**Driverless floor scrubber-dryer**

**Who and why**
- Cleaning contractors and site operators of airports, malls and warehouses cannot staff their night shifts. They want a machine that wets, scrubs and dries the floor alone.
- 400 a year. A premium product: uptime sells it, but tooling must pay at this volume.

**Cleaning**
- Scrubbed path at least 700 mm, with small debris picked up in the same pass.
- At least 95 L of clean solution, and room to take all of it back dirty.
- No puddles or wet bands left behind, turns included.

**Driving**
- At least 1.2 m/s; 6 h on a charge at light settings.
- Climbs a 6% ramp with full water, in transport.
- Turns round in a 2.1 m aisle.
- Staff can drive it by hand. A dead machine can be pushed, with up to 300 N on the handle.

**Size and mass**
- Passes a 1.1 m doorway running straight.
- At most 1.8 m long and 1.6 m high.
- At most 700 kg with full water, for goods lifts.

**Safety**
- Stops within 1.5 m from full speed when someone steps in front.
- No single electrical fault may defeat a stop.
- IEC 60335-2-72 and IEC 63327.

**Service and interfaces**
- 36 V; site chargers have SB175 connectors.
- Batteries can be exchanged without lifting gear.
- Wearing parts that touch the floor change without tools.

**Environment**
- Indoors, 5 to 40 °C, smooth floors, water and detergent everywhere.

**Maker**
- A builder of cleaning machines with its own sheet-metal, welding, machining, coating and assembly shops. Outside suppliers cast, forge, extrude and mould metals, plastics and rubber, and build electronics.

The designer's answer:

**What the floor and the ramp ask**

I allow 500 kg dry and 109 kg of water: 609 kg. On a 6% ramp, with 1.5% for rolling, the drive must push 609 × 9.81 × 0.075 = 448 N. On a wheel of 127 mm radius that is 57 N m. A bought 750 W wheel drive gives 65 N m continuously and 180 N m briefly. At 609°/s it runs at 1.35 m/s, and the ramp then takes 605 W.

**Turning in 2.1 m**

Car-like steering with 40° of lock and a 905 mm wheelbase turns about a point 1.08 m beside the rear axle. With the half width of 0.49 m, a U-turn needs over 3.1 m. Two driven rear wheels would turn on the spot, but need two motors, gearboxes and brakes. I choose one driven, steered front wheel with ±93° of lock, which turns the machine about the middle of its rear axle. The nose then sweeps under 1.28 m and the tail 0.57 m: 1.85 m of aisle.

Steering while standing is the hard case. With about 3.3 kN on the wheel, friction 0.6 and a 76 mm tread, it needs 0.6 × 3300 × 0.076 / 4 = 38 N m. A 40:1 worm gearmotor and an 18 to 72 tooth pair give 55 N m at 90°/s. The worm holds the heading without a brake. The price is that a dead machine rolls only where its wheel points. For one that dies in a turn, the machine needs a hand crank on a flexible shaft of 600 mm, which isn't in the parts list yet. It reaches in behind the skirt on the right, onto a sunk hexagon at the rear end of the steering motor, and 40 turns swing the wheel 90°. The 38 N m at the wheel are 0.24 N m there; a worm that holds by itself loses more than half, but even if it loses three quarters, a 50 mm crank needs only 19 N.

The kingpin runs in two 30206 taper bearings. At peak torque the floor pushes with 180 / 0.127 = 1,420 N. At the 30 mm shoulder, 318 mm up, that makes 170 MPa, under the 305 MPa at which normalised C45 yields. The shoulder's corner is drawn sharp: it needs a fillet and a fatigue sum.

**Scrubbing and sweeping in one pass**

Two discs would cover the path but push debris aside. Two cylindrical brushes, 146 × 790 and 170 apart, turn against each other and throw it into a bin behind them. Each has a 560 W motor across the deck, belted 32 to 88, so 2,250 rpm becomes 818. The 6.2 N m at the brush is 85 N at its rim. With friction of 0.3, each brush may press with about 280 N, and the deck actuator's spring pack is set to that.

A deck on one hinge would tilt as the brushes wear: with the hinge 190 and 360 mm ahead of them, one brush drops about half as far as the other. Two pairs of parallel 240 mm links keep both level through 60 mm of lift and 10 mm of wear. The 2,500 N actuator has at least 98 mm of lever, so it lifts 2500 × 98 / 238 = 1,030 N against a deck of some 60 kg.

**Getting the water back**

Sprung rubber wipers beside the deck lead the water inward to a 940 mm squeegee. This swings ±30° behind the machine, and rolls ±3° to follow the floor. Its weight and the suction press it down, and a wire rope lifts it so that it can still float. Some 12 kg at 300 mm, lifted at 125 mm, needs about 280 N; the second actuator gives 175 N m / 0.125 m = 1,400 N. Slots in the squeegee's mount open to the rear, so a snagged beam pulls free.

**Two tanks and a battery in one body**

With the tanks end to end, 120 L more at 0.65 × 0.45 m would add 0.41 m and bring the length to 1.98 m. So the recovery tank sits on the solution tank, which wraps round the battery bay.

Six hours at 33 A take 198 Ah. Lithium would save mass, but 700 kg leaves room for the cheaper choice: six 6 V AGM batteries of 245 Ah, 204 kg together. They stand on a tray that slides on HDPE strips through the front door onto a cart, once the plug is pulled and two bolts are out.

The frame is a folded 4 mm plate over two 40 × 40 × 3 tubes. With the whole 6.0 kN spread over the wheelbase, the tubes alone see about 71 MPa; S235 yields at 235.

**Processes for 400 a year**

Stamping tools would not pay, so the steelwork is laser-cut, bent, welded and powder coated. Most parts that turn or slide in the wet are stainless, acetal or aluminium.

Tanks and large covers are rotomoulded HDPE: closed hollow shapes from cheap moulds. Their threaded inserts stray by 0.8 mm plus 0.8% of their distance. The sheet-metal parts that bolt to wide patterns of them therefore have slots that point at the middle of each pattern and lengthen outward. Moulded ribs would lock the recovery tank in its mould, so HDPE ribs are welded in through the lid's opening.

Camera pods, console and fin need thinner, truer walls, so they are injection moulded in ABS with 1° of draft. Holes across the pull are drilled in a jig.

**Stopping for people**

A lidar at the front watches 1.5 m ahead. From 1.35 m/s I count 0.4 m for a 0.3 s reaction and 0.9 m for braking at 1 m/s²: 1.3 m. A soft PVC air bumper backs it up. Stop buttons, bumper switches and lidar outputs feed two separate channels. Each has a force-guided relay and its own contactor, in series with the other. If either opens, the drives lose power and the spring brake closes.

**Cables and hoses**

The drive wheel's cables hang in a loop beside the fork, long enough for either lock. Signal cables rise through a 63 mm pipe welded into the recovery tank, which keeps them dry. The suction hose hangs in a free loop, so the squeegee can swing.

**Building it and getting back in**

The frame is welded first, then takes axle, wheels and steering. Skirt, lidar and solution tank follow, then links, squeegee arms and deck. The drive shelf is wired from above before the recovery tank closes it in; later it slides out through the front door. Batteries, electronics, hood, console, lid and door come next, and the squeegee last.

For a brush change, one knob frees the side wiper and three free the idler plate, and the brush slides out sideways.

**Against the brief**

- Path, debris: path met, 782 mm of bristles; there is a bin, but how well they fill it is to be tested.
- Water: met, 109 L clean; the recovery tank takes 135 L by estimate, to be tested.
- No wet bands: to be tested. Turning about the rear axle, the end of the front brush's bristles runs at a radius of 647 mm and the blades reach only about 562, which would leave a band of 85 mm. So the machine scrubs only up to 20° of lock, where the side wiper hands the water over at a radius of 2.91 m and the squeegee's end runs at 2.93 m. Ahead of tighter turns it shuts its water, lifts the deck, drives on straight for another 1 m, since the rear blade trails the spray bar by 0.86 m, and then lifts the squeegee, half of which would otherwise run backwards. The spot it turns on needs another pass, which its route includes, and drips from the lifted brushes are to be tested.
- Speed: met, 1.35 m/s.
- Six hours: to be tested. It takes 81% of the rated charge, and AGM gives less than its rating at this current. The maker's curve at 33 A must show 198 Ah, or the pack must grow.
- Ramp: met by calculation, 57 of 65 N m; to be tested.
- Aisle: met, 1.85 m.
- Doorway: met running straight, 977 mm over the wipers. In a hard turn a guard wheel swings out to 563 mm from the centreline.
- Length and height: met, 1,573 mm, with the hose loop inside 1.7 m, and 1,415 mm.
- Mass: 609 kg by estimate; to be weighed.
- Handle: to be tested. A machine that dies in a turn is first cranked straight, with about 19 N. 300 N at one end gives 300 × 221 / 770 = 86 MPa in the tube, well under the 235 of S235, but its bracket hangs on inserts in the plastic tank, and the gearbox adds drag when a dead machine is pushed: rolling alone takes 90 N. Throttle and steering rocker sit on the handlebar, and the brake has a hand release.
- Stopping: 1.3 m on the level by calculation; to be tested wet. Missed down a 6% ramp: the same brake force leaves 0.41 m/s² and takes 2.6 m, so the controller must hold it to 0.9 m/s there.
- Single fault, both standards: two channels designed; to be tested and certified. One lidar feeds both, so it must be a safety-rated scanner, which isn't specified yet.
- 36 V, SB175: met.
- Battery exchange: it needs no lifting gear, but a cart at tray height, which is still to be drawn. At a friction of 0.25 the 2.1 kN pack takes about 530 N to pull, so it is a job for two, out and in, at 265 N each; that pull is to be measured. A loose cart could roll away and drop the pack, so the cart needs a hook that locks round the tow roller at the nose before the two bolts come out.
- Tool-free wear parts: met for the brushes and the blades. Missed for the tyres and the squeegee's castors, which need quick fastenings unless the buyer exempts them; that answer is still open. Star knobs alone hold the blades, four on each of the squeegee's and three on each side wiper's. The foremost on a side wiper sits 53 mm behind the arm's pin. At 38 mm its rim would strike the deck's wing, which reaches 32 mm, and the arm wouldn't swing wide enough to let the brush out.
- Environment: to be tested.
- Cost: not costed; whether the moulds pay at 400 a year has to be worked out.

Two more weak spots remain. With a full recovery tank I estimate that the machine tips at 0.18 g sideways. At full lock the peak torque would push it sideways with 1,420 N, or 0.24 g, so the controller cuts speed and torque as the wheel turns, to 0.3 m/s and 65 N m at full lock: 0.1 g. But a 6% cross slope leaves only 0.12 g, and the cut hangs on one controller, so each side of the drive wheel also needs a support castor just off the floor. That need is missed. Still to be worked out are a place inside the skirt that clears the drive's sweep of about 175 mm and its cable loop, and a bracket that leads the tipping load into the frame. And the corner camera pods have less play than their inserts can stray, so some won't fit: one hole of each must become a slot with 1.8 mm of play each way.

The model that follows doesn't have the support castors, these slots, the kingpin's fillet or a safety-rated scanner yet, and they hold up its release.

design.py (build123d, millimetres) builds the pieces and their assembly, and ends with product, the parts list, where each made piece names the folder of its shop programs. Its other words: bodies: what moves as one, the first standing still; joins: how the copies of a body hold; joints: a tree, each at 0 in the pose drawn; holds_by: the pair that keeps a setting, or hand, or load; stops: copies that meet at the end of a range; loops: pins that close a linkage; couples: gears, screws, belts and cables; rolls: how it runs on the floor; springs: their two ends; cables: drawn only; order: each copy with the way it comes from, and how far; show: about six seconds of the product at work; along: threaded on before the wire is fixed; carries: the load of its use; yearly: how many are made in a year; spec: the ratings, loads, sizes and flows of such a product; drives: what moves each axis; tools: tool points with their payload. Part 1 of 5:

FILE: design.py
"""Autonomous floor scrubber with a cylindrical head. It drives toward -y; its left side is +x."""

import math
from functools import cache

from build123d import *


def sin(a):
    return math.sin(math.radians(a))


def cos(a):
    return math.cos(math.radians(a))


def tan(a):
    return math.tan(math.radians(a))


SIDES = (1, -1)
UP, DOWN, LEFT, RIGHT, FRONT, REAR = (0, 0, 1), (0, 0, -1), (1, 0, 0), (-1, 0, 0), (0, -1, 0), (0, 1, 0)

# ---- Mouldings
tank_wall, cover_wall, edge_r, seam, pin_gain, root_gain = 6, 5, 11, 5, 0.3, 1.5  # the wall grows a little thicker on a mould's pins, and in the tanks more at their roots
frame_top, body_rear, roof = 414, 1315, 1330
corner_x, corner_depth, corner_angle = 296, 118, 25
door_y, door_z, door_top, door_lean = 51, 416, 876, 9.3
panel_x, panel_depth, panel_top = 182, 7, 1255
lamp_x, lamp_z, lamp_recess_d, lamp_floor = 239, 768, 92, 142
band_y, band_top, band_lean = 130, 984, 16
hood_y, hood_z, hood_lean, hood_r = 154, 984, 20, 112
hood_seam_low, hood_seam_top = 424, 512
seam_z, seam_fall = 881, 1.8
flank_x, flank_y, flank_z, flank_flare, flank_lean = 298, 500, 860, 2, 1.3
relief_1, relief_2 = 20, 37
waist_x, waist_y, waist_angle = 346, 205, 16
brow_z, brow_under = 1238, 1212
lid_y0, lid_y1, lid_z = 592, 1062, 1258
latch_ys, lid_hinge_ys, latch_floor, groove_floor = (686, 968), (555, 1099), 286, 311
back_y, back_knee, back_top = 1212, 1180, 1135
corner_pod_x, corner_pod_y, corner_pod_z0, corner_pod_z1 = 240, 1085, 1036, 1198
bay_x, bay_rear_x, bay_rear = 226, 200, 1190  # the battery bay leaves the tank 112 L up to its filler
hose_floor, hose_y0, hose_y1 = 292, 1094, 1272
skirt_y, skirt_z, skirt_top, skirt_x, skirt_rear, skirt_in_x, skirt_in_y = 36, 85, 322, 346, 536, 272, 150
notch_x, notch_z, lidar_step_x, lidar_step_z = 76, 238, 212, 264
lip_x, lip_end, lip_top, lip_nose, lip_wall = 338, 138, 119, 105, 4
pod_in, pod_top, pod_z, pod_y0, pod_y1 = 238, 364, 226, 1050, 1332
opening = (-220, 220, 640, 1010)  # under the lid
pipe_d, pipe_length, pipe_proud, duct_d, duct_wall, duct_proud = 50, 300, 2, 63, 3.8, 10  # PE pipes SDR 17, welded into the recovery tank
seal_d, seal_flange, port_hole, port_d, port_flange = 60, 5, 26, 20, 2  # rubber seals for the lamps, the fill cap and the level switches
port_thread, port_pitch, port_top, drain_d = 21, 1.814, 12, 30  # spin-welded ports G 1/2, and the drain's neck
# Ribs stiffen the recovery tank's floor and front wall: at the working 0.05 bar they bear 4 MPa and give 2, and a valve holds the vacuum under 0.1 bar.
# Moulded ribs would lock the tank in its two mould halves, so they are welded in through the lid's opening
rib_ys, rib_z, rib_t, rib_h, rib_lengths = (610, 805, 1000), 1165, 10, 70, (576, 530)  # water drains past their ends
squeeze, lid_squeeze, stretch = 0.24, 0.29, 1.055  # seals and cuffs are drawn free: the share of rubber and of foam that is pressed away, and how a cuff widens
grommet_d, seat_fit, shaft_fit = 32, 0.02, 0.01  # holes for cables; bearing seats are M7, and the spindles m5
vacuum_at, riser_at, duct_at, outlet_at, fill_at, exhaust_at = (0, 1103), (138, 1103), (0, 300), (-140, 1250), (-250, 1264), (-150, 1153)
pod_x, pod_roof, pod_foot, pod_droop, shell_wall, draft_angle = 150, 1241, 1084, 30, 3, 1
fin_y, fin_depth, fin_x0, fin_x1, fin_peak, fin_wall = 528, 44, -134, 142, 103, 4
beacon_at, lidar_at, lidar_z, guard_z = (-235, 426), (281, 74), 300, 384
handle_y, handle_z, handle_x, throttle_x = 1377, 1066, 346, 135
rocker_x, rocker_z, rocker_range, throttle_range = 160, 38, 25, 30
hose_x, hose_y, hose_z, hose_loop, hose_top, hose_d = 313, 1122, 545, 63, 1222, 40
bar_x, bar_z = 270, 430

# ---- Frame
frame_t, frame_x, frame_y0, frame_y1, flange_z, neck_z = 4, 272, 151, 1295, 366, 270
frame_under = frame_top - frame_t
rail_x, rail, rail_wall, tray_rail, tray_rail_w, glide_t, beam_w, beam_wall = 78, 40, 3, 10, 30, 6, 60, 4
leg_x, leg_t, axle_y, rear_r, rear_wheel_x, rear_wheel_w = 230, 8, 1235, 90, 244, 56
plate_t, lug_reach, pin_d, pin_grip = 6, 34, 12, 15
tow_y, tow_zs, tow_t, lanyard_at = 35, (262, 322), 6, (895, 376)

# ---- Steering and traction
steer_y, front_r, front_w, steer_range = 330, 127, 76, 93
fork_t, fork_x, fork_top, drive_pcd = 10, -60, 272, 146
module, gear_teeth, pinion_teeth, gear_w, kingpin_pcd, housing_pcd = 3, 72, 18, 15, 76, 96
pinion_w, backlash = 18, 0.15
pinion_x, gear_top = -module * (gear_teeth + pinion_teeth) / 2, fork_top + gear_w
taper_zs, taper_w, stop_radius, stop_pin = (318, 358), 17, 85, 12  # bearings 30206
pad_t, gearmotor_z, gearmotor_y, gear_guard_t, encoder_y = 8, 312, 45, 2, 44
housing_top, kingpin_top, magnet_z = frame_under - pad_t, 388, 395
housing_pilot, gearmotor_pilot, pilot_top = 68, 40, frame_top - 0.5  # both sit in holes of the frame plate, which holds the gears' centres to 0.2

# ---- Deck, about its own middle
deck_y, deck_top, deck_front, deck_rear, deck_x, deck_t = 805, 172, -173, 275, 406, 3
brush_y, brush_r, brush_x, motor_z, motor_d = 85, 73, 395, 238, 120
plate_out = deck_x + plate_t
pulley_x, pulley_w, small_pulley, large_pulley, cover_out = 420, 20, 32, 88, 451  # multi-rib section PJ
apron_y, apron_z, apron_top, apron_x, wing_x, wing_t = -205, 52, 145, 376, 479, 5
spray_y, spray_z = -148, 182
wiper_x, wiper_t, blade_t, wiper_pin, crank_pivot, crank_top, crank_toe, spring_post = 462, 4, 6, (450, -178), (7, 146), (-28, 219), (139, 136), (72, 208)
block_h, block_zs, wiper_sleeve, pivot_d, pivot_length, play = 32, (apron_top, 52), 12, 8, 6, 0.4
wiper_knee, wiper_curl, curl_r, wiper_tail, flare, flare_z = 166, 60, 45, 32, 26, 34
wiper_open, slide_lift, crank_lift = 95.7, 22, 6  # swung open, the wipers let the brushes and the bin slide out
link_y, link_zs, link_length, link_droop, link_x, wear_angle = 530, (262, 332), 240, 7.2, 106.5, 2.4
link_end_y, link_drop = link_y + link_length * cos(link_droop), link_length * sin(link_droop)
lug_z = frame_under - lug_reach
deck_anchor, deck_eye = (925, lug_z), (745, deck_top + lug_reach)

# ---- Squeegee, about its swing pivot
swing_y, swing_range, beam_z0, beam_z1, yoke_z = 1130, 30, 120, 160, 162
lift_y, lift_z, lift_range, arm_x, rope_at, swing_stop_d = 70, yoke_z + plate_t + lug_reach, 13, 42.5, (195, 188), 16
pin_end = beam_z0 - 2 - 1.5  # 1.5 of end play takes up the tube's tolerance and the coating
roll_y, roll_z, roll_range, arm_toe = 300, 118, 3, 340  # the beam rolls on a second pin, to follow the floor; its weight and 150 N of suction press it down
squeegee_x, squeegee_z, squeegee_t, lip_y, lip_r, wipe_y, wipe_r, spigot_y = 470, 72, 4, 338, 2200, 388, 1250, 363  # the blades meet at their ends
caster_at, caster_r, caster_top, guard_at, blade_lay = (200, 418), 25, 56, (435, 272), 2  # the squeegee sinks by blade_lay, laying its blades over, until the casters land; their nuts set it
lever_at, lever_down, lever_back, lever_droop, lever_crook, lever_range, lift_anchor = (1200, lug_z), 90, 125, 13.5, 12.5, 30, (988, lug_z)

# ---- Batteries and electrics
battery, battery_ys, tray_y0, tray_y1, tray_t = (180, 260, 254), (358, 620, 882), 190, 1050, 3  # group GC2
glide_top, tray_wall, strap_x, guide_x = frame_top + tray_rail + glide_t, 60, 105, 57
tray_floor = glide_top + tray_t
shelf_z, shelf_y0, shelf_y1, sheet_t = 725, 290, 730, 3
shelf_x, shelf_side, runner_x, drawer_screw_x = 215, 48, 186, 196  # the shelf has 8 of play at each side
plug_y, plug_size, plug_nose, plug_poles = 330, (79.8, 55.6, 25.4), 26.6, 28.6  # Anderson SB175: two like halves, 133 long when mated
case_x, case_y0, case_y1, case_top = 190, 238, 400, 1085
board_at, board_size, board_holes, standoff = (115, 295), (120, 84), (52, 34), 12
shelf_modules = {"Traction controller": (-100, 620, 170, 130, 60), "Cleaning controller": (95, 620, 180, 130, 60), "Steering driver": (-125, 480, 120, 70, 35),
                 "Converter": (115, 480, 140, 70, 40), "Contactor": (-20, 412, 124, 48, 70), "Fuse block": (125, 412, 100, 34, 32)}
case_modules = {"Computer": (-113, 319, 144, 118, 52), "Modem": (115, 361, 120, 34, 24), "Inertial sensor": (5, 372, 56, 30, 14)}
# The sockets on each module: its front row and its rear row. Each is keyed for its own plug.
sockets = {"Fuse block": (["auxiliary in", "steering in", "minus bar"], ["converter", "steering"]), "Contactor": (["coils", "in", "auxiliary"], ["steering", "traction", "cleaning"]),
           "Steering driver": (["motor", "encoder", "bus in"], ["plus", "minus", "bus out", "handle"]), "Converter": (["in", "board", "computer"], ["key", "screen"]),
           "Traction controller": (["motor", "brake", "encoder", "minus", "plus"], ["steering minus", "bus in", "cleaning minus", "bus out", "auxiliary minus", "throttle"]),
           "Cleaning controller": (["bus in", "minus", "plus"], ["rear brush", "pump", "valve", "solution level", "recovery level", "squeegee lift", "vacuum", "deck lift", "front brush"]),
           "Computer": (["supply", "lidar", "board", *(f"front {k}" for k in range(4))], [*(f"corner {k}" for k in range(4)), "screen", "modem", "inertial sensor"]),
           "Modem": (["computer", "aerial"], []), "Inertial sensor": (["computer"], []),
           "Safety board": (["supply", "contactor", "stop buttons", "left bumper", "right bumper", "lidar"], ["drive bus", "computer", "speaker", "beacon", "door"])}
socket_h, barb_drop = 6, 24
front_ways, rear_ways = [(-208, 212), (0, 212), (208, 212)], [(-160, 1088), (0, 1110), (176, 1156)]  # cable holes in the frame, clear of the battery tray

# ---- Fasteners: clearance holes, blind inserts (outside, length), heads (diameter, height)
CLEARANCE = {3: 3.4, 4: 4.5, 5: 5.5, 6: 6.6, 8: 9, 10: 11}
PITCH = {3: 0.5, 4: 0.7, 5: 0.8, 6: 1, 8: 1.25, 10: 1.5}
KEY_W, KEY_LENGTH, KEY_IN_SHAFT, KEY_IN_HUB = 5, 14, 3, 2.3  # DIN 6885
INSERT, INSERT_TIGHT = {4: (6, 10), 6: (9, 13), 8: (12, 16)}, 0.08
CLINCH = {4: (5.4, 7.9, 2), 5: (6.4, 8.7, 2), 6: (8.75, 11, 4)}  # hole, body, height
NUT = {4: (7, 3.2, 5), 6: (10, 5.2, 7), 8: (13, 6.8, 9.2)}  # across flats, height, height with a nylon insert
SUNK = {5: 11.2, 6: 13.4}
BUTTON = {3: (5.7, 1.65), 4: (7.6, 2.2), 5: (9.5, 2.75), 6: (10.5, 3.3), 8: (14, 4.4)}
CAP = {8: (13, 8), 10: (16, 10)}
COARSE = {4: 4.8, 6: 7, 8: 10}  # ISO 273 coarse, for screws into rotational mouldings
roto_play, roto_share, tank_growth = 0.8, 0.008, 4  # their inserts stray by so much, and by this share of their distance; the warm solution tank grows besides
console_slot, leaf_slot, pod_slot, fin_hole = (10, 7.5), (12, CLEARANCE[6]), (5.8, CLEARANCE[4]), 7.5


def outline(points, inset=0.0):
    """A face through corners (u, v) or (u, v, radius), drawn inward by inset."""
    spots, radii = [Vector(*p[:2]) for p in points], [p[2] if len(p) > 2 else 0 for p in points]
    if sum(a.cross(b).Z for a, b in zip(spots, spots[1:] + spots[:1])) < 0:
        spots, radii = spots[::-1], radii[::-1]
    corners = []
    for before, at, after, r in zip(spots[-1:] + spots[:-1], spots, spots[1:] + spots[:1], radii):
        a, b = (at - before).normalized(), (after - at).normalized()
        turn = math.atan2(a.cross(b).Z, a.dot(b))
        inward = Vector(-a.Y - b.Y, a.X + b.X).normalized()
        at = at + inward * (inset / math.cos(turn / 2))
        r = r and r - math.copysign(1, turn) * inset
        reach = r * abs(math.tan(turn / 2))
        corners.append((at - a * reach, at + inward * math.copysign(r / math.cos(turn / 2) - r, turn), at + b * reach))
    edges = []
    for (start, middle, end), following in zip(corners, corners[1:] + corners[:1]):
        if (end - start).length > 1e-6:
            edges.append(Edge.make_three_point_arc(start, middle, end))
        if (following[0] - end).length > 1e-6:
            edges.append(Edge.make_line(end, following[0]))
    return Face(Wire(edges))


def both_sides(half):
    """The corners of an outline that is symmetric about u = 0, from those of one half."""
    return [*half, *((-p[0], *p[1:]) for p in half[::-1])]


def box(u0, u1, v0, v1, r=0):
    return [(u0, v0, r), (u1, v0, r), (u1, v1, r), (u0, v1, r)]


def prism(view, points, start, end, mode=Mode.ADD):
    """Extrudes an outline seen along "x" (y, z), "y" (x, z), "z" (x, y) or on a plane, from start to end."""
    plane = {"x": Plane.YZ, "y": Plane.XZ, "z": Plane.XY}[view] if isinstance(view, str) else view
    if view == "y":
        start, end = -start, -end
    face = outline(points) if isinstance(points, list) else points
    return extrude(plane.offset(start) * face, amount=end - start, dir=plane.z_dir, mode=mode)


def frustum(plane, points, level, to, slope, inset=0.0):
    """The outline at level on a plane, growing by slope a millimetre on its way to another level."""
    near, far = outline(points, inset).moved(Pos(0, 0, level)), outline(points, inset - slope * abs(to - level)).moved(Pos(0, 0, to))
    faces = [near, far]
    for a, b in zip(near.edges(), far.edges()):
        if a.geom_type == GeomType.LINE:
            faces.append(Face(Wire.make_polygon([a @ 0, a @ 1, b @ 1, b @ 0])))
        else:
            faces.append(Face.revolve(Edge.make_line(a @ 0, b @ 0), math.degrees(a.length / a.radius), Axis(a.arc_center, (a @ 0 - a.arc_center).cross(a % 0))))
    return Solid(Shell(faces)).moved(plane.location)


def pair(solid):
    return [solid, solid.mirror(Plane.YZ)]


def spot(at, out):
    """A place whose z points out of the work, as a screw's does."""
    return Location(Plane(origin=at, z_dir=out))


def bore(places, d, depth, above=0.0, mode=Mode.SUBTRACT):
    """Round holes (or, added, round pins) that go down from each place."""
    add([Solid.make_cylinder(d / 2, depth + above).moved(place * Pos(0, 0, -depth)) for place in places], mode=mode)


def rod(view, u, v, d, start, end, mode=Mode.ADD):
    prism(view, Face(Wire.make_circle(d / 2)).moved(Pos(u, v)), start, end, mode)


def turn(profile, place=Location(), mode=Mode.ADD):
    """Revolves corners (radius, z) about the z of a place."""
    add(Solid.revolve(Plane.XZ * outline(profile), 360, Axis.Z).moved(place), mode=mode)


def stepped(*steps, bore_d=0, chamfer=0.5):
    """The profile of a turned piece from z, diameter, z, diameter, ... z, with a chamfer at both ends."""
    zs, rs = steps[::2], [d / 2 for d in steps[1::2]]
    side = [(r, z) for r, z0, z1 in zip(rs, zs, zs[1:]) for z in (z0, z1)]
    if chamfer:
        side = [(rs[0] - chamfer, zs[0]), (rs[0], zs[0] + chamfer), *side[1:-1], (rs[-1], zs[-1] - chamfer), (rs[-1] - chamfer, zs[-1])]
    return [(bore_d / 2, zs[0]), *side, (bore_d / 2, zs[-1])]


def strip(points, thickness, radius=None):
    """The section of a bent sheet: one face runs through the points, and the metal lies to their left."""
    radius, spots = radius or thickness, [Vector(*p[:2]) for p in points]
    ways = [(b - a).normalized() for a, b in zip(spots, spots[1:])]
    near, far = [], []
    for point, at, a, b in zip(points, spots, ways[:1] + ways, ways + ways[-1:]):
        left, bend = Vector(-a.Y - b.Y, a.X + b.X).normalized(), a.cross(b).Z
        other = at + left * (thickness / left.dot(Vector(-a.Y, a.X)))
        r = point[2] if len(point) > 2 else radius
        radii = (0, 0) if abs(bend) < 1e-6 else (r + thickness, r) if bend > 0 else (r, r + thickness)
        near.append((at.X, at.Y, radii[0]))
        far.append((other.X, other.Y, radii[1]))
    return near + far[::-1]


def polar(radius, angle, centre=(0, 0)):
    return (centre[0] + radius * cos(angle), centre[1] + radius * sin(angle))


def circle_of(count, pitch_d, start=0, centre=(0, 0)):
    return [polar(pitch_d / 2, start + 360 * k / count, centre) for k in range(count)]


def slot(length, width, u=0, v=0):
    return box(u - length / 2, u + length / 2, v - width / 2, v + width / 2, min(length, width) / 2)


def band(a, ra, b, rb):
    """The face that a belt round two circles encloses."""
    way, span = math.degrees(math.atan2(b[1] - a[1], b[0] - a[0])), math.dist(a, b)
    side = math.degrees(math.acos((ra - rb) / span))
    near = [polar(ra, way + angle, a) for angle in (side, 180, -side)]
    far = [polar(rb, way + angle, b) for angle in (-side, 0, side)]
    return Face(Wire([Edge.make_three_point_arc(*near), Edge.make_line(near[2], far[0]), Edge.make_three_point_arc(*far), Edge.make_line(far[2], near[0])]))


def gear_face(module, teeth, backlash):
    """Involute teeth of 20 degrees, with a tooth on +x."""
    pitch = module * teeth / 2
    base, root, tip = pitch * cos(20), pitch - 1.25 * module, pitch + module

    def half_tooth(r):
        pressure = math.acos(min(base / r, 1))
        return math.degrees((math.pi * module / 2 - backlash) / (2 * pitch) + tan(20) - math.radians(20) - math.tan(pressure) + pressure)

    low, edges = max(base, root), []
    for k in range(teeth):
        middle, next_middle = 360 * k / teeth, 360 * (k + 1) / teeth
        up, down = ([polar(r, middle + s * half_tooth(r)) for r in (low, low + 0.45 * (tip - low), tip)] for s in (-1, 1))
        gap = [down[0], *([polar(root, middle + half_tooth(low)), polar(root, next_middle - half_tooth(low))] if root < low else []), polar(low, next_middle - half_tooth(low))]
        edges += [Edge.make_three_point_arc(*up), Edge.make_line(up[2], down[2]), Edge.make_three_point_arc(*down[::-1]), *(Edge.make_line(p, q) for p, q in zip(gap, gap[1:]))]
    return Face(Wire(edges))


def on(place, points, z=0):
    """Places at points (u, v) of another place or of a plane."""
    place = place.location if isinstance(place, Plane) else place
    return [place * Pos(u, v, z) for u, v in points]


def carried(place, places):
    return [place * p for p in places]


def mirrored(places):
    return [Location(Plane(Vector(-p.position.X, p.position.Y, p.position.Z), x_dir=Vector(-x.X, x.Y, x.Z), z_dir=Vector(-z.X, z.Y, z.Z)))
            for p in places for x, z in [(p.x_axis.direction, p.z_axis.direction)]]


def clear(places, d, grip, series=CLEARANCE):
    """Clearance holes for M d screws through what they clamp."""
    bore(places, series[d], 0.5, grip + 0.5)


def middle_of(places):
    return sum((place.position for place in places), Vector()) / len(places)


def slotted(places, d, grip, middle=None, extra=0):
    """Slots for M d screws into a rotational moulding: they point at the pattern's middle, and are longer the further out they lie"""
    for place in places:
        out, arm = place.z_axis.direction, place.position - (middle_of(places) if middle is None else middle)
        arm -= out * arm.dot(out)
        length = d + math.ceil(roto_play + 2 * roto_share * arm.length) + extra
        prism(Plane(place.position, x_dir=arm, z_dir=out), slot(length, COARSE[d]), -0.5, grip + 0.5, Mode.SUBTRACT)


def seat_clinch_nuts(places, d, sheet):
    bore(places, CLINCH[d][0], sheet + 0.5, 0.5)


def far_side(places, sheet):
    """The places on the other face of a sheet, where the nuts sit."""
    return [place * Pos(0, 0, -sheet) * Rot(180, 0, 0) for place in places]


def pockets(seats, wall=0):
    """The round-ended pockets that pins in a rotational mould leave for the inserts {thread: places}; grown by a wall, the bosses that close round them."""
    solids = []
    for d, spots in seats.items():
        radius = (INSERT[d][0] - INSERT_TIGHT) / 2 + wall
        depth = INSERT[d][1] + radius
        root = [(radius, 2 * pin_gain - wall - root_gain), (radius + root_gain, 2 * pin_gain - wall), (radius + root_gain, 3)] if wall > tank_wall else [(radius, 3)]
        pin = Solid.revolve(Plane.XZ * outline([(0, -depth), (radius, -depth, radius), *root, (0, 3)]), 360, Axis.Z)
        solids += [pin.moved(place) for place in spots]
    return solids


def sharp_edges(part):
    normals = {}
    for face in part.faces():
        for edge in face.edges():
            normals.setdefault(edge, []).append(face.normal_at(edge @ 0.5))
    return [edge for edge, n in normals.items() if len(n) == 2 and n[0].get_angle(n[1]) > 1]


def inside_of(form, wall):
    return form.solid().offset_3d([], -wall, kind=Kind.ARC)


def hollow(form, wall, seats, room=None):
    """A rotational moulding: an even skin inside the form, unbroken round each insert."""
    return form.solid().cut(*pockets(seats)).cut((room or inside_of(form, wall)).cut(*pockets(seats, wall + pin_gain)))


def door_face(z):
    return door_y + (z - door_z) * tan(door_lean)


def hood_seam(z):
    return hood_seam_low + (z - band_top) * (hood_seam_top - hood_seam_low) / (roof - band_top)


def tank_seam(y):
    return seam_z - (y - band_y) * tan(seam_fall)


def flank_at(y, z):
    return flank_x + (y - flank_y) * tan(flank_flare) - (z - flank_z) * tan(flank_lean)


def roof_side(z):
    return corner_x + (roof - z) * tan(corner_angle)


flank_normal = Vector(1, -tan(flank_flare), tan(flank_lean))
flank = Plane((flank_at(0, 0), 0, 0), x_dir=(tan(flank_flare), 1, 0), z_dir=flank_normal)
door_plane = Plane((0, door_y, door_z), x_dir=LEFT, z_dir=(0, -cos(door_lean), sin(door_lean)))
hood_plane = Plane((0, hood_y, hood_z), x_dir=LEFT, z_dir=(0, -cos(hood_lean), sin(hood_lean)))
tank_front = corner_depth + 6
belly_x, belly_y, belly_rise, belly_rake = 282, 400, 14, 1
belly = Plane((belly_x, belly_y, frame_top), x_dir=(cos(belly_rise), 0, sin(belly_rise)), z_dir=(-tan(belly_rise), -tan(belly_rake), 1))
swell_1 = [(428, 360), (598, 960, 85), (1400, 938), (1400, 360)]
swell_2 = [(560, 360), (662, 736, 55), (1160, 722, 25), (1160, 930), (1400, 930), (1400, 360)]
shoulder = [(1162, 800), (1150, 972, 14), (1400, 972), (1400, 800)]
floor_plane = Plane((0, 0, tank_seam(0)), x_dir=LEFT, z_dir=(0, -sin(seam_fall), -cos(seam_fall)))
front_wall = Plane((0, hood_seam_low, band_top), x_dir=LEFT, z_dir=(0, band_top - roof, hood_seam_top - hood_seam_low))
hood_floor = hood_plane.offset(-panel_depth)
door_back = Plane((0, door_y + corner_depth, door_z), x_dir=LEFT, z_dir=(0, cos(door_lean), -sin(door_lean)))
pod_face = Plane((0, 147, 1155), x_dir=LEFT, z_dir=(0, -cos(pod_droop), -sin(pod_droop)))
screen_face = Plane((0, 1272.5, 1195), x_dir=RIGHT, z_dir=(0, 154, 115))
corner_face = Plane((corner_x, door_y, 0), x_dir=(sin(corner_angle), cos(corner_angle), 0), z_dir=UP)
steer, deck, swing = Pos(0, steer_y, 0), Pos(0, deck_y, 0), Pos(0, swing_y, 0)
deck_ends = (deck, deck * Rot(0, 0, 180))
waist_face = Plane((waist_x, waist_y, 0), x_dir=(-sin(waist_angle), cos(waist_angle), 0), z_dir=(cos(waist_angle), sin(waist_angle), 0))
hand_recess, hand_depth = [(-50, 484, 12), (20, 484, 12), (67, 760, 12), (-3, 760, 12)], 3
tank_opening, hood_opening = box(*opening, 30), box(-case_x - 10, case_x + 10, case_y0 - 13, case_y1 + 11, 12)
bar_slot, lamp_slot = box(-bar_x, bar_x, 30, 72, 6), box(-36, 36, -20, 20, 6)
hose_plane = Plane((hose_x, hose_y, hose_z), x_dir=(sin(14), cos(14), 0), z_dir=(cos(14), -sin(14), -tan(1.2)))


def under_tank(x, y):
    return spot((x, y, tank_seam(y)), floor_plane.z_dir)


def across(x, y, z, way=1):
    """A place on an axis along x, with its own x up."""
    return Location(Plane((x, y, z), x_dir=UP, z_dir=(way, 0, 0)))


def on_door_back(x, z):
    return spot((x, door_face(z) + corner_depth, z), door_back.z_dir)


def on_tank_front(x, z):
    return spot((x, door_face(z) + tank_front, z), door_plane.z_dir)


def socket_places(name):
    """Where each socket stands on a module, about the module's middle."""
    back = 35 if name == "Safety board" else {**shelf_modules, **case_modules}[name][3] / 2 - 8
    return {plug: (16 * (k - (len(row) - 1) / 2), s * back) for s, row in zip((-1, 1), sockets[name]) for k, plug in enumerate(row)}


def module_screws(x, y, z, width):
    return [Pos(x + s * (width / 2 - 6), y, z) for s in SIDES]


def feet_of(modules, z):
    return [place for x, y, width, *_ in modules.values() for place in module_screws(x, y, z, width)]


# ---- Screw patterns: each place lies on the face that takes the thread
tank_screws = [spot((s * x, y, frame_top), DOWN) for x, y in ((253, 300), (253, 585), (195, 1255)) for s in SIDES]
skirt_screws = [spot((s * frame_x, y, 292), (-s, 0, 0)) for s in SIDES for y in (230, 470)]
bumper_screws = [spot((s * x, y, skirt_z), DOWN) for x, y in ((110, 40), (328, 68)) for s in SIDES]
carrier_screws = [spot((s * x, 108, skirt_z), DOWN) for x in (110, 280) for s in SIDES]
rear_pod_screws = [spot((pod_in, y, 305), RIGHT) for y in (1140, 1250)]
shelf_screws = [spot((s * bay_x, y, shelf_z + 28), (-s, 0, 0)) for s in SIDES for y in (shelf_y0 + 18, shelf_y1 - 18)]
runner_places = [Pos(0, (shelf_y0 + shelf_y1) / 2, 0) * Rot(0, 0, angle) for angle in (0, 180)]
drawer_screws = [Pos(s * drawer_screw_x, shelf_y0 + 18, shelf_z - sheet_t) for s in SIDES]
plug_place = Pos(0, plug_y, shelf_z + plug_size[2] / 2)
pack_plug, plug_screws = plug_place * Rot(0, 180, 0), [Pos(42, plug_y + s * plug_poles / 2, shelf_z) for s in SIDES]
strap_screws = [spot((s * strap_x, y, tray_floor + sheet_t), DOWN) for s in SIDES for y in (tray_y0 + 18, tray_y1 - 18)]
tray_bolt_y, glide_ys = tray_y0 + 18, (tray_y0 + 60, (tray_y0 + tray_y1) / 2, tray_y1 - 60)
front_brackets = [floor_plane.location * Pos(s * bay_x, -290, 0) * Rot(0, 0, 90 - 90 * s) for s in SIDES]
bracket_up, bracket_side = Pos(-28, 0, 0), spot((0, 0, 28), RIGHT)
rear_bracket_x = 150
rear_bracket_down = [spot((s * rear_bracket_x, back_y + 32, tank_seam(back_y + 32)), -floor_plane.z_dir) for s in SIDES]
rear_bracket_side = [spot((s * rear_bracket_x, back_y, 880), REAR) for s in SIDES]
hood_screws = [spot((s * 75, hood_seam(1130), 1130), front_wall.z_dir) for s in SIDES]
case_screws = [Pos(s * 110, y, band_top) for s in SIDES for y in (case_y0 + 14, case_y1 - 14)]
case_lid_screws = [spot((s * 150, y, case_top - 12), way) for y, way in ((case_y0, FRONT), (case_y1, REAR)) for s in SIDES]
board_screws = [Pos(board_at[0] + u * board_holes[0], board_at[1] + v * board_holes[1], band_top + standoff) for u in SIDES for v in SIDES]
vacuum_place = floor_plane.location * Pos(vacuum_at[0], -vacuum_at[1] / cos(seam_fall), 0)
horn_y, horn_z, horn_d, vacuum_foot = -50, 84, 40, seal_flange - 1  # the feet are lower than the gasket, which the screws squeeze
vacuum_ears = [Pos(x, y, 0) for x, y in (polar(90, 40), polar(90, 180), polar(90, -40))]
console_screws = [spot((s * 165, back_y, z), REAR) for s in SIDES for z in (1100, 1150)]
handle_screws = [spot((s * 70, back_y, z), REAR) for s in SIDES for z in (948, 1045)]
corner_pod_screws = [spot((corner_pod_x, 1160, z), LEFT) for z in (1058, 1178)]
fin_place = Pos(0, fin_y, roof) * Rot(-draft_angle, 0, 0)  # its drafted foot lies flat on the roof
fin_screws = [Pos(x, fin_y + fin_depth / 2, roof) for x in (20, 96)]
fin_cover_screws, fin_knob = [spot((x, 5, z), FRONT) for x, z in ((-50, 14), (43, 53), (114, 68))], spot((118, 5, 50), FRONT)
fin_plug, fin_slot = Location(Plane((62, 2, 26), x_dir=UP, z_dir=FRONT)), (28, 13)
beacon_screws = [spot((beacon_at[0] + s * 15, beacon_at[1], roof), DOWN) for s in SIDES]
pod_screws, pod_grip = [spot((x, hood_floor.origin.Y + (1122 - hood_floor.origin.Z) * tan(hood_lean), 1122), FRONT) for x in (-62, 42)], 31
pod_inserts = [place * Pos(0, 0, -1.2) for place in pod_screws]
pod_cameras = [pod_face.location * Pos(-116, -16, 0) * Rot(0, 0, 90), pod_face.location * Pos(-11, 21, -36), pod_face.location * Pos(106, -2, -16) * Rot(0, 20, 0) * Rot(0, 0, 90)]
corner_rim, corner_back, corner_plan = 251, back_y + 4, [(284, 1076), (327, 1140, 10), (331, 1241)]
corner_cameras = [Location(Plane((309, 1113.2, 1118), x_dir=UP, z_dir=(64, -43, 0))), Location(Plane((328.54, 1179, 1118), x_dir=UP, z_dir=(101, -4, 0))) * Rot(0, 0, -8)]
camera_screws = [Pos(u * 47, v * 14, -shell_wall) for u in SIDES for v in SIDES]
colour_camera, colour_screws = pod_face.location * Pos(-114, 54, 0), [Pos(s * 17, 10, -shell_wall) for s in SIDES]
screen_screws = on(screen_face, [(u * 94, v * 62) for u in SIDES for v in SIDES])
stop_buttons, key_switch = on(screen_face, [(s * 124, 28) for s in SIDES]), screen_face.location * Pos(-124, -36, 0)
clip_screw = spot((305, corner_back - (305 - corner_rim) * tan(draft_angle), 1120), (sin(draft_angle), cos(draft_angle), 0))
lamp_spots = [spot((s * lamp_x, lamp_floor, lamp_z), FRONT) for s in SIDES]
bar_screws = [spot((x, 84, door_z), DOWN) for x in (-220, 0, 220)]
corner_lamps = [corner_face.location * Pos(60, 0, door_z)]
corner_lamps.append(mirrored(corner_lamps)[0] * Rot(0, 0, 180))
corner_lamp_screws = [spot((u, 32, 0), DOWN) for u in (-16, 16)]
hinge_at, hinge_zs = (-366, 213), (570, 615, 725, 770)
hinge_tank_screws = [spot((-waist_x + 75 * tan(waist_angle), waist_y + 75, z), (-cos(waist_angle), sin(waist_angle), 0)) for z in (590, 750)]
hinge_door_screws = [on_door_back(-300, z) for z in (560, 780)]
catch_x, catch_z, leaf_t, door_way = 284, 660, 4.5, on_door_back(-160, 800)
lid_axis = (-344, 1266)
lid_normal = (-cos(corner_angle), 0, sin(corner_angle))
lid_hinge_screws = [[spot((-roof_side(z), y, z), lid_normal) for y in ys for z in (1284, 1310)] for ys in (lid_hinge_ys, (lid_y0 + 26, lid_y1 - 26))]
latch_z, keeper_z, keeper_d, keeper_lengths = 1280, 1200, 20, (28, 18)  # the flank flares, and the keepers end in one plane
latch_places = [Pos(latch_floor, y, latch_z) for y in latch_ys]
latch_pivot, latch_screws = (32, 0), [spot((0, s * 19, -2), LEFT) for s in SIDES]
lid_inserts = [*lid_hinge_screws[1], *(place * p for place in latch_places for p in latch_screws)]
keeper_places = [spot((flank_at(y, keeper_z), y, keeper_z), flank_normal) for y in latch_ys]
level_switches = [spot((-60, bay_rear, 470), FRONT), under_tank(-134, 1085)]
outlet_place, fill_place = spot((*outlet_at, frame_top), DOWN), spot((*fill_at, tank_seam(fill_at[1])), -floor_plane.z_dir)
tap_x, tap_y, tap_drop = 328, 1282, 44  # the drain valve, under the right rear corner
tap_place = Location(Plane((-tap_x, tap_y, frame_top + (tap_x - belly_x) * tan(belly_rise) + (tap_y - belly_y) * tan(belly_rake)),
                           x_dir=(-cos(belly_rise), 0, sin(belly_rise)), z_dir=(-tan(belly_rise), tan(belly_rake), -1)))
drain_place, relief_place = under_tank(hose_x + 2, hose_y), spot((-60, back_y, 1150), REAR)
floor_ribs, wall_rib = (far_side(on(plane, [(0, v) for v in spots]), tank_wall) for plane, spots in ((floor_plane, [-y for y in rib_ys]), (front_wall, [rib_z - band_top])))
bumper_switches = [spot((s * 364, lip_end, 100), REAR) for s in SIDES]
front_screws = [spot((x, frame_y0, 365), FRONT) for x in (-62, 68)]
guard_screws = [spot((x, frame_y0, 362), FRONT) for x in (206, 240)]
post_ats = [(lidar_at[0] + s * 36, lidar_at[1] + 32) for s in SIDES]
lidar_screws = [spot((lidar_at[0] + s * 20, lidar_at[1] - s * 20, lidar_z), DOWN) for s in SIDES]
speaker_place = Location(Plane((0, frame_y0, 295), x_dir=LEFT, z_dir=FRONT))
frame_grommets = [*(Pos(*at, frame_top) for at in (*front_ways, *rear_ways)), spot((170, frame_y0, 362), FRONT), speaker_place * Pos(60, 0, 0)]
hose_grommets = [Pos(*at, frame_top) for at in (riser_at, exhaust_at)]
lid_grommet, fin_grommet = Pos(*duct_at, case_top + 2 * sheet_t), spot((-20, 2, 16), FRONT)
pump_at, valve_at = (-148, 930), (-148, 700)
pump_screws, valve_screws = ([place * Rot(180, 0, 0) for place in module_screws(*at, frame_under, width)] for at, width in ((pump_at, 90), (valve_at, 70)))
hose_clips = [spot((pump_at[0], y, frame_under), DOWN) for y in (630, 810)]
encoder_screws = [steer * Pos(0, s * encoder_y, frame_top) for s in SIDES]
housing_screws = [steer * Pos(x, y, frame_under) for x, y in circle_of(4, housing_pcd, 45)]
gearmotor_screws = [Pos(u * 25, v * 32, frame_under) for u in SIDES for v in SIDES]
gear_guard_screws = [spot((x, s * gearmotor_y, gearmotor_z + 7), (0, s, 0)) for s in SIDES for x in (-16, 16)]
kingpin_screws = [Pos(x, y, fork_top) for x, y in circle_of(6, kingpin_pcd, 30)]
drive_screws = [across(fork_x, y, z, -1) for y, z in circle_of(4, drive_pcd, 45, (0, front_r))]
wheel_screws = [across(26, y, z) for y, z in circle_of(5, 80, 90, (0, front_r))]
motor_screws = [across(deck_x, y, z) for y, z in circle_of(4, 92, 45, (0, motor_z))]
spindle_screws = [across(deck_x, y, z) for y, z in circle_of(4, 72, 45, (-brush_y, brush_r))]
idler_screws = [across(plate_out, y, z) for y, z in ((0, 40), (95, 160), (146, 152))]
cover_screws = [across(plate_out, y, z) for y, z in ((-18, 274), (-52, 164))]
wing_screws = [spot((366, apron_y, z), FRONT) for z in (62, 93, 124)]
skid_x = 343
skid_screws = [spot((skid_x + s * 6.5, apron_y + deck_t, 64), FRONT) for s in SIDES]
spray_clips = [Pos(s * 310, spray_y, deck_top) for s in SIDES]
clip_screws = [place * Pos(0, 20, 0) for place in spray_clips]
block_holes, blade_pivot = [(y, z) for y in (-164, -151) for z in (8, 24)], (-157.5, block_zs[1] + block_h / 2)
strap_holes = [(y, 66) for y in (-125, -55, 110)]  # the foremost knob clears the wing when the wiper is open
crank_stops = [polar(25, along, polar(15.1 + pivot_d / 2, along + 90 * s, crank_pivot)) for s, along in ((-1, 119.9), (1, 111.4 + crank_lift))]
slide_top = block_zs[1] + block_h + slide_lift
latch_lug, wiper_knob = Pos(386, 173, deck_top), spot((386, 176, deck_top + lug_reach), REAR)
bin_knob = spot((300, deck_rear - deck_t, 120), REAR)
knob_screws = [Pos(s * 100, spigot_y - 3, squeegee_z + squeegee_t) for s in SIDES]
guard_places = [Pos(s * guard_at[0], guard_at[1], squeegee_z + squeegee_t) for s in SIDES]
swing_stops = [Pos(s * (40 + swing_stop_d / 2 + 20 * sin(swing_range)) / cos(swing_range), 20, beam_z1) for s in SIDES]


def on_curve(y, radius, along, z, way):
    """A place on the squeegee's front (way -1) or rear (way 1) flange, so far along it from its middle."""
    angle = math.degrees(along / radius)
    return spot((radius * sin(angle), y - radius * (1 - cos(angle)), z), (way * sin(angle), way * cos(angle), 0))


lip_screws = [on_curve(lip_y, lip_r, along, 48, -1) for along in (-385, -130, 130, 385)]
wipe_screws = [on_curve(wipe_y, wipe_r, along, 48, 1) for along in (-410, -150, 150, 410)]
lamp_screws = [place * p for place in corner_lamps for p in corner_lamp_screws]
# The inserts of each rotational moulding, by thread
solution_seats = {8: [*tank_screws, *rear_bracket_down, *(place * bracket_side for place in front_brackets)], 6: [*shelf_screws, *hinge_tank_screws, on_tank_front(catch_x, catch_z)]}
recovery_seats = {8: [*hood_screws, *handle_screws, *rear_bracket_side, *(place * bracket_up for place in front_brackets)],
                  6: [*case_screws, *carried(vacuum_place, vacuum_ears), *console_screws, *corner_pod_screws, *mirrored(corner_pod_screws), *fin_screws, *lid_hinge_screws[0], *keeper_places]}
door_seats = {6: [*hinge_door_screws, on_door_back(catch_x, catch_z)], 4: bar_screws + lamp_screws}
hood_seats, lid_seats, skirt_seats, bumper_seats, rear_pod_seats = {4: pod_inserts}, {6: lid_inserts}, {8: skirt_screws, 6: carrier_screws}, {6: bumper_screws}, {8: rear_pod_screws}


# ---- The skin
@cache
def solution_tank_form():
    with BuildPart() as form:
        add(pair(frustum(flank, box(150, 1400, 360, 930), 0, -150, 0)))
        prism("z", both_sides([(waist_x + 55 * tan(waist_angle), waist_y - 55), (waist_x - 260 * tan(waist_angle), waist_y + 260), (230, 1400)]), 360, 930)
        add(pair(frustum(flank, swell_1, relief_1, -4, 1)))
        add(pair(frustum(flank, swell_2, relief_2, relief_1 - 4, 1)))
        prism("x", [(door_face(frame_top) + tank_front, frame_top), (body_rear, frame_top), (body_rear, 920), (door_face(920) + tank_front, 920)], -400, 400, Mode.INTERSECT)
        add(pair(frustum(belly, box(-255, 300, -400, 1000), 0, -90, 0)), mode=Mode.SUBTRACT)
        # battery bay, open to the door, and the channel in which the drain hose hangs
        prism("z", both_sides([(bay_x, 100), (bay_x, 880, 60), (bay_rear_x, 960, 60), (bay_rear_x, bay_rear, 25)]), 350, 950, Mode.SUBTRACT)
        prism("z", box(hose_floor, 420, hose_y0, hose_y1, 16), 350, 950, Mode.SUBTRACT)
        prism("x", [(1152, 950), (1152, 528, 31), (1214, 528, 31), (1214, 950)], hose_floor - 5, 340)
        prism("x", [(100, tank_seam(100)), (1400, tank_seam(1400)), (1400, 1000), (100, 1000)], -400, 400, Mode.SUBTRACT)
        prism("y", box(-45, 45, 805, 950, 16), bay_rear - 40, 1400, Mode.SUBTRACT)  # cable way
        fillet(sharp_edges(form.part), edge_r)
        add(frustum(waist_face, hand_recess, -hand_depth, 1, 1.5), mode=Mode.SUBTRACT)  # room for the fingers behind the door's free edge
        fillet(sharp_edges(form.part), 8)
    return form.part


@cache
def recovery_tank_body():
    with BuildPart() as form:
        add(pair(frustum(flank, box(100, 1400, 800, 1400), 0, -150, 0)))
        prism("z", both_sides([(349 + 150 * tan(23), 100), (349 - 200 * tan(23), 450), (230, 1400)]), 800, 1400)
        add(pair(frustum(flank, [(547, 780), swell_1[1], (1116, 946, 36), (1116, 1000, 14), (1400, 1000), (1400, 780)], relief_1, -4, 1)))
        add(pair(frustum(flank, shoulder, relief_2 + 5, relief_1 - 3, 0.7)))
        prism("y", both_sides([(250, brow_z - 48), (roof_side(brow_z), brow_z), (roof_side(1400), 1400)]), 400, 1400)
        prism("x", [(60, tank_seam(60)), (back_y, tank_seam(back_y)), (back_y, back_knee, 30), (back_top, roof, 75), (hood_seam_top, roof), (hood_seam_low, band_top), (60, band_top)], -400, 400, Mode.INTERSECT)
        nose = both_sides([(corner_x, band_y), (corner_x + 400 * tan(corner_angle), band_y + 400), (480, 1400)])
        extrude(Plane.XY.offset(seam_z) * outline(nose).moved(Pos(0, -100 * tan(band_lean), -100)), amount=700, dir=(0, sin(band_lean), cos(band_lean)), mode=Mode.INTERSECT)
        for s in SIDES:
            prism("y", [(s * 400, 1200), (s * roof_side(1200), 1200), (s * roof_side(1420), 1420), (s * 400, 1420)], 400, 1400, Mode.SUBTRACT)
        prism("x", box(lid_y0 - seam, lid_y1 + seam, lid_z - 4, 1400, 16), -400, 400, Mode.SUBTRACT)
        for s in SIDES:
            prism("x", box(corner_pod_y, 1400, corner_pod_z0, corner_pod_z1, 16), s * corner_pod_x, s * 400, Mode.SUBTRACT)
        fillet(sharp_edges(form.part), edge_r)
    return form.part


def brow_cuts(grown):
    """Grooves for the latches, and room for the fingers under the lid."""
    with BuildPart(mode=Mode.PRIVATE) as cuts:
        for y in latch_ys:
            prism("z", outline(box(groove_floor, 420, y - 26, y + 26, 12), -grown), 1150, 1300)
        with BuildPart() as room:
            prism("x", outline(box(782, 872, 1231, 1320, 14), -grown), 294 - grown, 420)
            fillet(room.faces().sort_by(Axis.X)[0].edges(), 8 + grown)
    return cuts.part


@cache
def recovery_tank_form():
    with BuildPart() as form:
        add(recovery_tank_body())
        add(brow_cuts(0), mode=Mode.SUBTRACT)
        fillet(sharp_edges(form.part), 5)
    return form.part

@cache
def hood_form():
    crown = hood_y + (roof - hood_z) * tan(hood_lean)
    side = [(hood_y - 200 * tan(hood_lean), hood_z - 200), (crown, roof, hood_r), (800, roof), (800, hood_z - 200)]
    recess = [(hood_y + 146 - 200 * tan(hood_lean), hood_z - 200), (hood_y + 146 + (brow_under - hood_z) * tan(hood_lean), brow_under, 14), (900, brow_under), (900, hood_z - 200)]
    with BuildPart() as form:
        prism("x", side, -corner_x, corner_x)
        add(pair(frustum(Plane.YZ, side, corner_x, corner_x + 51, -1 / tan(corner_angle))))
        add(pair(frustum(Plane.YZ, recess, flank_x - 5, flank_x + 70, 0.62)), mode=Mode.SUBTRACT)
        prism("x", [(60, hood_z), (hood_seam(hood_z), hood_z, 14), (hood_seam(1400), 1400), (60, 1400)], -400, 400, Mode.INTERSECT)
        add(frustum(hood_plane, box(1 - panel_x + panel_depth, panel_x - panel_depth - 1, -100, (panel_top - hood_z) / cos(hood_lean) - panel_depth, 32), -panel_depth, 30, 1), mode=Mode.SUBTRACT)
        fillet(sharp_edges(form.part), 8)
    return form.part


@cache
def door_form():
    plan = both_sides([(panel_x - panel_depth, door_y + panel_depth), (panel_x, door_y), (corner_x, door_y), (corner_x + corner_depth * tan(corner_angle), door_y + corner_depth)])
    with BuildPart() as form:
        extrude(Plane.XY.offset(door_z) * outline(plan), amount=(door_top - door_z) / cos(door_lean), dir=(0, sin(door_lean), cos(door_lean)))
        bore(lamp_spots, lamp_recess_d, 0, 80)
        fillet(sharp_edges(form.part), 6.5)
    return form.part


@cache
def lid_form():
    with BuildPart() as form:
        prism("y", both_sides([(roof_side(lid_z), lid_z), (corner_x, roof)]), lid_y0, lid_y1)
        for y in latch_ys:
            add(frustum(Plane.YZ, box(y - 33, y + 33, lid_z - 40, lid_z + 44, 12), latch_floor, 360, 0.1), mode=Mode.SUBTRACT)
        fillet(sharp_edges(form.part), 7)
    return form.part


@cache
def skirt_form():
    chamfer_end = skirt_y + (skirt_x - corner_x) / tan(corner_angle - 3)
    with BuildPart() as form:
        prism("z", both_sides([(corner_x, skirt_y), (skirt_x, chamfer_end), (skirt_x, 600)]), skirt_z, skirt_top + 30)
        prism("x", [(0, skirt_top - 4), (0, 195), (skirt_y - 3, 195), (58, 155, 60), (58, skirt_z), (430, skirt_z, 110), (514, 170, 110), (skirt_rear, skirt_top + 14)], -400, 400, Mode.INTERSECT)
        prism("z", box(-skirt_in_x, skirt_in_x, skirt_in_y, 700, 14), 50, 400, Mode.SUBTRACT)
        prism("y", box(-notch_x, notch_x, notch_z, 400, 14), 0, 200, Mode.SUBTRACT)
        prism("z", box(lidar_step_x, 400, 0, skirt_in_y - 28, 14), lidar_step_z, 400, Mode.SUBTRACT)
        add(pair(frustum(Plane.YZ, [(198, 420), (198, 212, 12), (368, 212, 40), (408, 420)], skirt_x - 18, skirt_x + 20, 1)), mode=Mode.SUBTRACT)
        add(frustum(Plane.XZ, box(7 - panel_x, panel_x - 7, 210, 450, 55), -skirt_y - panel_depth, -skirt_y + 10, 1), mode=Mode.SUBTRACT)
        fillet(sharp_edges(form.part), 8)
    return form.part


@cache
def rear_pod_form():
    plan = [(pod_in - 60, pod_y0), (346, pod_y0, 28), (362, 1232), (376, 1246), (378, pod_y1, 28), (pod_in - 60, pod_y1)]
    with BuildPart() as form:
        add(frustum(Plane.XY, plan, pod_top, pod_z, -0.09))
        prism("x", [(pod_y0 - 5, pod_top), (pod_y0 + 60, pod_z), (1400, pod_z), (1400, pod_top)], pod_in, 400, Mode.INTERSECT)
        fillet(sharp_edges(form.part), 10)
    return form.part


@cache
def bumper_form():
    edge = both_sides([(lip_x, 0, 40), (lip_x + 300 * tan(22), 300)])
    with BuildPart() as form:
        prism("z", edge, skirt_z, lip_nose)
        add(frustum(Plane.XY, edge, lip_nose, lip_top, -2.5))
        prism("z", box(-450, 450, -10, lip_end), 50, 150, Mode.INTERSECT)
        prism("z", both_sides([(corner_x + 10, 57, 12), (corner_x + 10 + 200 * tan(22), 257)]), 50, 150, Mode.SUBTRACT)
        fillet(sharp_edges(form.part), 6.5)
    return form.part


def make_solution_tank():
    with BuildPart() as part:
        add(hollow(solution_tank_form(), tank_wall, solution_seats))
        bore([outlet_place, tap_place, level_switches[0]], port_hole, tank_wall + 1.5, 0.5)
        bore([fill_place], seal_d, tank_wall + 1.5, 0.5)
    return part.part


def recovery_tank_room():
    room = inside_of(recovery_tank_body(), tank_wall).cut(brow_cuts(tank_wall)).solid()
    return room.fillet(2.5, sharp_edges(room))


def make_recovery_tank():
    with BuildPart() as part:
        add(hollow(recovery_tank_form(), tank_wall, recovery_seats, recovery_tank_room()))
        prism("z", tank_opening, lid_z - 14, lid_z, Mode.SUBTRACT)
        bore([vacuum_place, under_tank(*riser_at)], pipe_d, tank_wall + 3, 2)
        bore([spot((*duct_at, tank_seam(duct_at[1])), DOWN), Pos(*duct_at, band_top)], duct_d, tank_wall + 3, 2)
        bore([level_switches[1], relief_place], port_hole, tank_wall + 1.5, 0.5)
        bore([drain_place], drain_d, tank_wall + 1.5, 0.5)
    return part.part


def make_hood():
    with BuildPart() as part:
        add(hollow(hood_form(), cover_wall, hood_seats))
        prism("z", hood_opening, hood_z - 1, hood_z + cover_wall + 1, Mode.SUBTRACT)
        bore(on(hood_floor, [(s * 75, 212) for s in SIDES]), 76, cover_wall + 1, 1)  # reach the two screws behind the pod
        clear(hood_screws, 8, cover_wall, COARSE)
        clear(beacon_screws, 4, cover_wall)
        bore([Pos(*beacon_at, roof), Pos(-20, 485, roof)], 8, cover_wall + 1, 1)
    return part.part


def make_door():
    with BuildPart() as part:
        add(hollow(door_form(), cover_wall, door_seats))
        prism("z", bar_slot, door_z - 1, bar_z, Mode.SUBTRACT)
        for place in corner_lamps:
            prism(Plane(place), lamp_slot, -1, bar_z - door_z, Mode.SUBTRACT)
        bore(lamp_spots, seal_d, cover_wall + 1, 1)
        bore([door_way], 20, cover_wall + 1, 1)
    return part.part


def make_lid():
    with BuildPart() as part:
        add(hollow(lid_form(), cover_wall, lid_seats))
    return part.part


def make_skirt():
    with BuildPart() as part:
        add(hollow(skirt_form(), cover_wall, skirt_seats))
    return part.part


def make_bumper():
    """A soft, closed air chamber: a touch raises its pressure, and the switch at each end opens one channel of the stop circuit. It backs up the lidar, which stops the machine first."""
    with BuildPart() as part:
        add(hollow(bumper_form(), lip_wall, bumper_seats))
        bore(bumper_switches, 12, lip_wall + 1.5, 1)
    return part.part


def make_left_rear_pod():
    with BuildPart() as part:
        add(hollow(rear_pod_form(), cover_wall, rear_pod_seats))
    return part.part


def make_right_rear_pod():
    return mirror(make_left_rear_pod(), Plane.YZ)


# ---- Injection mouldings: each has an outer form, a moulding, and holes that are drilled afterwards
def window(place, points, pull):
    """An opening in a slanting wall, drawn along the mould's pull."""
    middle, way = place * Pos(0, 0, -shell_wall / 2), Vector(pull)
    add(Solid.make_loft([outline(points, 0.12 * s).moved(Pos(way * 4 * s) * middle).outer_wire() for s in SIDES], ruled=True), mode=Mode.SUBTRACT)


def cone(place, d, length, mode=Mode.ADD):
    """A boss or cored hole that widens with the draft from a place outward."""
    turn([(0, 0), (d / 2, 0), (d / 2 + length * tan(0.6), length), (0, length)], place, mode)


def pod_recesses(grown):
    rims = [box(-86, 66, -64, 70, 8), box(76, 136, -64, 70, 8)]
    floors = [(pod_cameras[1], box(-56, 56, -21, 21, 6)), (pod_cameras[2] * Rot(0, 0, -90), box(-20, 20, -55, 55, 6))]
    return [Solid.make_loft([(pod_face.offset(0.01) * outline(rim, -1.4 * grown)).outer_wire(), outline(floor, -grown).moved(place * Pos(0, 0, -grown)).outer_wire()], ruled=True)
            for rim, (place, floor) in zip(rims, floors)]


def camera_pod_form(inset=0):
    with BuildPart(mode=Mode.PRIVATE) as form:
        add(frustum(Plane.XZ, box(-pod_x - 1, pod_x + 1, pod_foot - 2, pod_roof + 3, 16), -280, -80, -tan(draft_angle), inset))
        split(bisect_by=pod_face.offset(-inset), keep=Keep.BOTTOM)
        fillet(form.faces().sort_by(Axis(pod_face.origin, pod_face.z_dir))[-1].edges(), 7 - inset)
        add(pod_recesses(inset), mode=Mode.SUBTRACT)
        for place in [] if inset else pod_screws:
            cone(place * Pos(0, 0, pod_grip), 9.4, 10, Mode.SUBTRACT)
    return form.part


def camera_pod_moulding():
    with BuildPart() as part:
        add(camera_pod_form())
        with BuildPart(mode=Mode.SUBTRACT):
            add(camera_pod_form(shell_wall))
            for place in pod_screws:
                cone(place * Pos(0, 0, -5), 11.8, 45, Mode.SUBTRACT)
        split(bisect_by=hood_floor)
        for place in pod_screws:
            add(frustum(Plane(place.position, x_dir=LEFT, z_dir=FRONT), slot(*pod_slot), pod_grip, pod_grip - 40, tan(0.6)), mode=Mode.SUBTRACT)
        for place in pod_cameras:
            window(place, slot(93, 28), FRONT)
    return part.part


def make_camera_pod():
    with BuildPart() as part:
        add(camera_pod_moulding())
        bore([colour_camera], 26.6, shell_wall + 0.5, 1)
        clear([place * p for place in pod_cameras for p in camera_screws] + carried(colour_camera, colour_screws), 3, shell_wall)
    return part.part


def screw_cups():
    for place in corner_pod_screws:
        cone(place * Pos(0, 0, 4), 11.6, 90, Mode.SUBTRACT)


def corner_pod_form(inset=0):
    side = [(1088, corner_pod_z0 + 3, 16), (corner_back, corner_pod_z0 + 3, 8), (corner_back, 1176, 8), (back_y - 8, corner_pod_z1 - 3, 8), (1088, corner_pod_z1 - 3, 16)]
    with BuildPart(mode=Mode.PRIVATE) as form:
        add(frustum(Plane.YZ, side, corner_rim, 340, -tan(draft_angle), inset))
        prism("z", outline([(200, 1076), *corner_plan, (200, 1241)], inset), 1000, 1250, Mode.INTERSECT)
        if not inset:
            screw_cups()
    return form.part


def corner_pod_moulding():
    with BuildPart() as part:
        add(corner_pod_form())
        add(corner_pod_form(shell_wall), mode=Mode.SUBTRACT)
        for place in corner_pod_screws:
            cone(place, 17, 86)
        screw_cups()
        bore(corner_pod_screws, 8.1, 0.5, 4.5)
        for place in corner_cameras:
            window(place, slot(93, 28), LEFT)
    return part.part


def make_left_corner_pod():
    with BuildPart() as part:
        add(corner_pod_moulding())
        clear([place * p for place in corner_cameras for p in camera_screws], 3, shell_wall)
        bore([clip_screw], INSERT[6][0], shell_wall + 1.5, 0.5)
        bore([spot((268, corner_back, 1110), REAR)], 16, 5, 1)
    return part.part


def make_right_corner_pod():
    return mirror(make_left_corner_pod(), Plane.YZ)


console_rim = [(1100, 1000), (back_y, 1000), (back_y, 1182), (1152, 1300), (1100, 1300)]


def console_form(inset=0):
    with BuildPart(mode=Mode.PRIVATE) as form:
        add(frustum(Plane.XZ, box(-152, 152, 1084, 1274, 10), -1150, -1330 + inset, -tan(draft_angle), inset))
        split(bisect_by=screen_face.offset(-inset), keep=Keep.BOTTOM)
        fillet([e for e in sharp_edges(form.part) if e.center().Y > 1160], 6 - inset)
    return form.part


def console_moulding():
    with BuildPart() as part:
        add(console_form())
        for s in SIDES:
            add(frustum(Plane.XZ, box(s * 146, s * 178, 1088, 1164, 5), -back_y, -back_y - 4, -tan(2 * draft_angle)))
        add(console_form(shell_wall), mode=Mode.SUBTRACT)
        prism("x", console_rim, -200, 200, Mode.SUBTRACT)
        for place in console_screws:
            add(frustum(Plane.XZ, slot(*console_slot, place.position.X, place.position.Z), -back_y, -back_y - 5, tan(draft_angle)), mode=Mode.SUBTRACT)
        window(screen_face.location, box(-88, 88, -56.5, 56.5, 3), REAR)
        prism("z", both_sides([(47, back_y - 1), (45, back_y + 36, 8)]), 1080, 1092, Mode.SUBTRACT)
    return part.part


def make_console():
    with BuildPart() as part:
        add(console_moulding())
        bore(screen_screws, CLEARANCE[4], shell_wall + 1, 1)
        bore(stop_buttons + [key_switch], 22.4, shell_wall + 1, 1)
    return part.part


fin_side = [(fin_x0, 0, 6), (fin_x1, 0, 6), (fin_x1, fin_peak, 43)]


def fin_form(inset=0):
    with BuildPart(mode=Mode.PRIVATE) as form:
        add(frustum(Plane.XZ, fin_side, 0, inset - fin_depth, -tan(draft_angle), inset))
        if not inset:
            fillet(form.faces().sort_by(Axis.Y)[-1].edges(), 3)
    return form.part


def fin_moulding():
    floor = fin_depth - fin_wall - 5
    with BuildPart() as part:
        add(fin_form())
        add(fin_form(fin_wall), mode=Mode.SUBTRACT)
        for place, d, grip in (*((p, 3.4, 10) for p in fin_cover_screws), (fin_knob, *INSERT[6])):
            cone(place * Rot(180, 0, 0), d + 5, floor + 1)
            turn([(0, 1), (d / 2, 1), (d / 2, -grip), (d / 2 - 0.25, -floor), (0, -floor)], place, Mode.SUBTRACT)
    return part.part


def make_fin():
    with BuildPart() as part:
        add(fin_moulding())
        bore(carried(fin_place.inverse(), fin_screws), fin_hole, 0.5, fin_wall + 0.5)
    return part.part


def make_fin_cover():
    with BuildPart() as part:
        prism("y", outline(fin_side, fin_wall + 0.5), 2, 5)
        clear(fin_cover_screws, 4, 3)
        clear([fin_knob], 6, 3)
        bore([fin_grommet], 10, 3)
        prism(Plane(fin_plug), slot(*fin_slot), -3, 0, Mode.SUBTRACT)
    return part.part


# ---- Frame
def make_frame_plate():
    with BuildPart() as part:
        prism("y", strip([(frame_x, neck_z), (frame_x, frame_top), (-frame_x, frame_top), (-frame_x, neck_z)], frame_t), frame_y0 + 14, frame_y1)
        prism("x", [(522, 200), (522, flange_z, 25), (1400, flange_z), (1400, 200)], -300, 300, Mode.SUBTRACT)
        prism("x", strip([(frame_y0 + 15, frame_top), (frame_y0, frame_top), (frame_y0, 250)], frame_t), 12 - frame_x, frame_x - 12)
        clear(housing_screws, 8, frame_t)
        slotted(skirt_screws, 8, frame_t)
        slotted(tank_screws[:4], 8, frame_t)
        slotted(tank_screws[4:], 8, frame_t, middle_of(tank_screws[:4]), tank_growth)  # the warm tank grows to the rear
        clear(carried(steer * Pos(pinion_x, 0, 0), gearmotor_screws), 6, frame_t)
        seat_clinch_nuts(front_screws + guard_screws + pump_screws + valve_screws, 6, frame_t)
        bore(encoder_screws + on(speaker_place, [(s * 32, 0) for s in SIDES]), 4, frame_t)
        for at, d in (((0, steer_y), housing_pilot + 0.1), ((pinion_x, steer_y), gearmotor_pilot + 0.1), (outlet_at, 46)):
            bore([Pos(*at, frame_top)], d, frame_t)
        bore(frame_grommets, grommet_d, frame_t)
        bore([across(frame_x, *lanyard_at), *hose_clips], 6, frame_t)
        bore(hose_grommets, 60, frame_t)
    return part.part


def make_kingpin_pad():  # carries the kingpin's moment into the rails
    with BuildPart() as part:
        prism("z", box(rail / 2 - rail_x, rail_x - rail / 2, -80, 80, 3), housing_top, frame_under)
        rod("z", 0, 0, housing_pilot + 2, housing_top, frame_under, Mode.SUBTRACT)
        clear([Pos(x, y, housing_top) for x, y in circle_of(4, housing_pcd, 45)], 8, pad_t)
        clear([Pos(0, s * encoder_y, housing_top) for s in SIDES], 4, pad_t)  # room for the tips of the encoder's screws
    return part.part
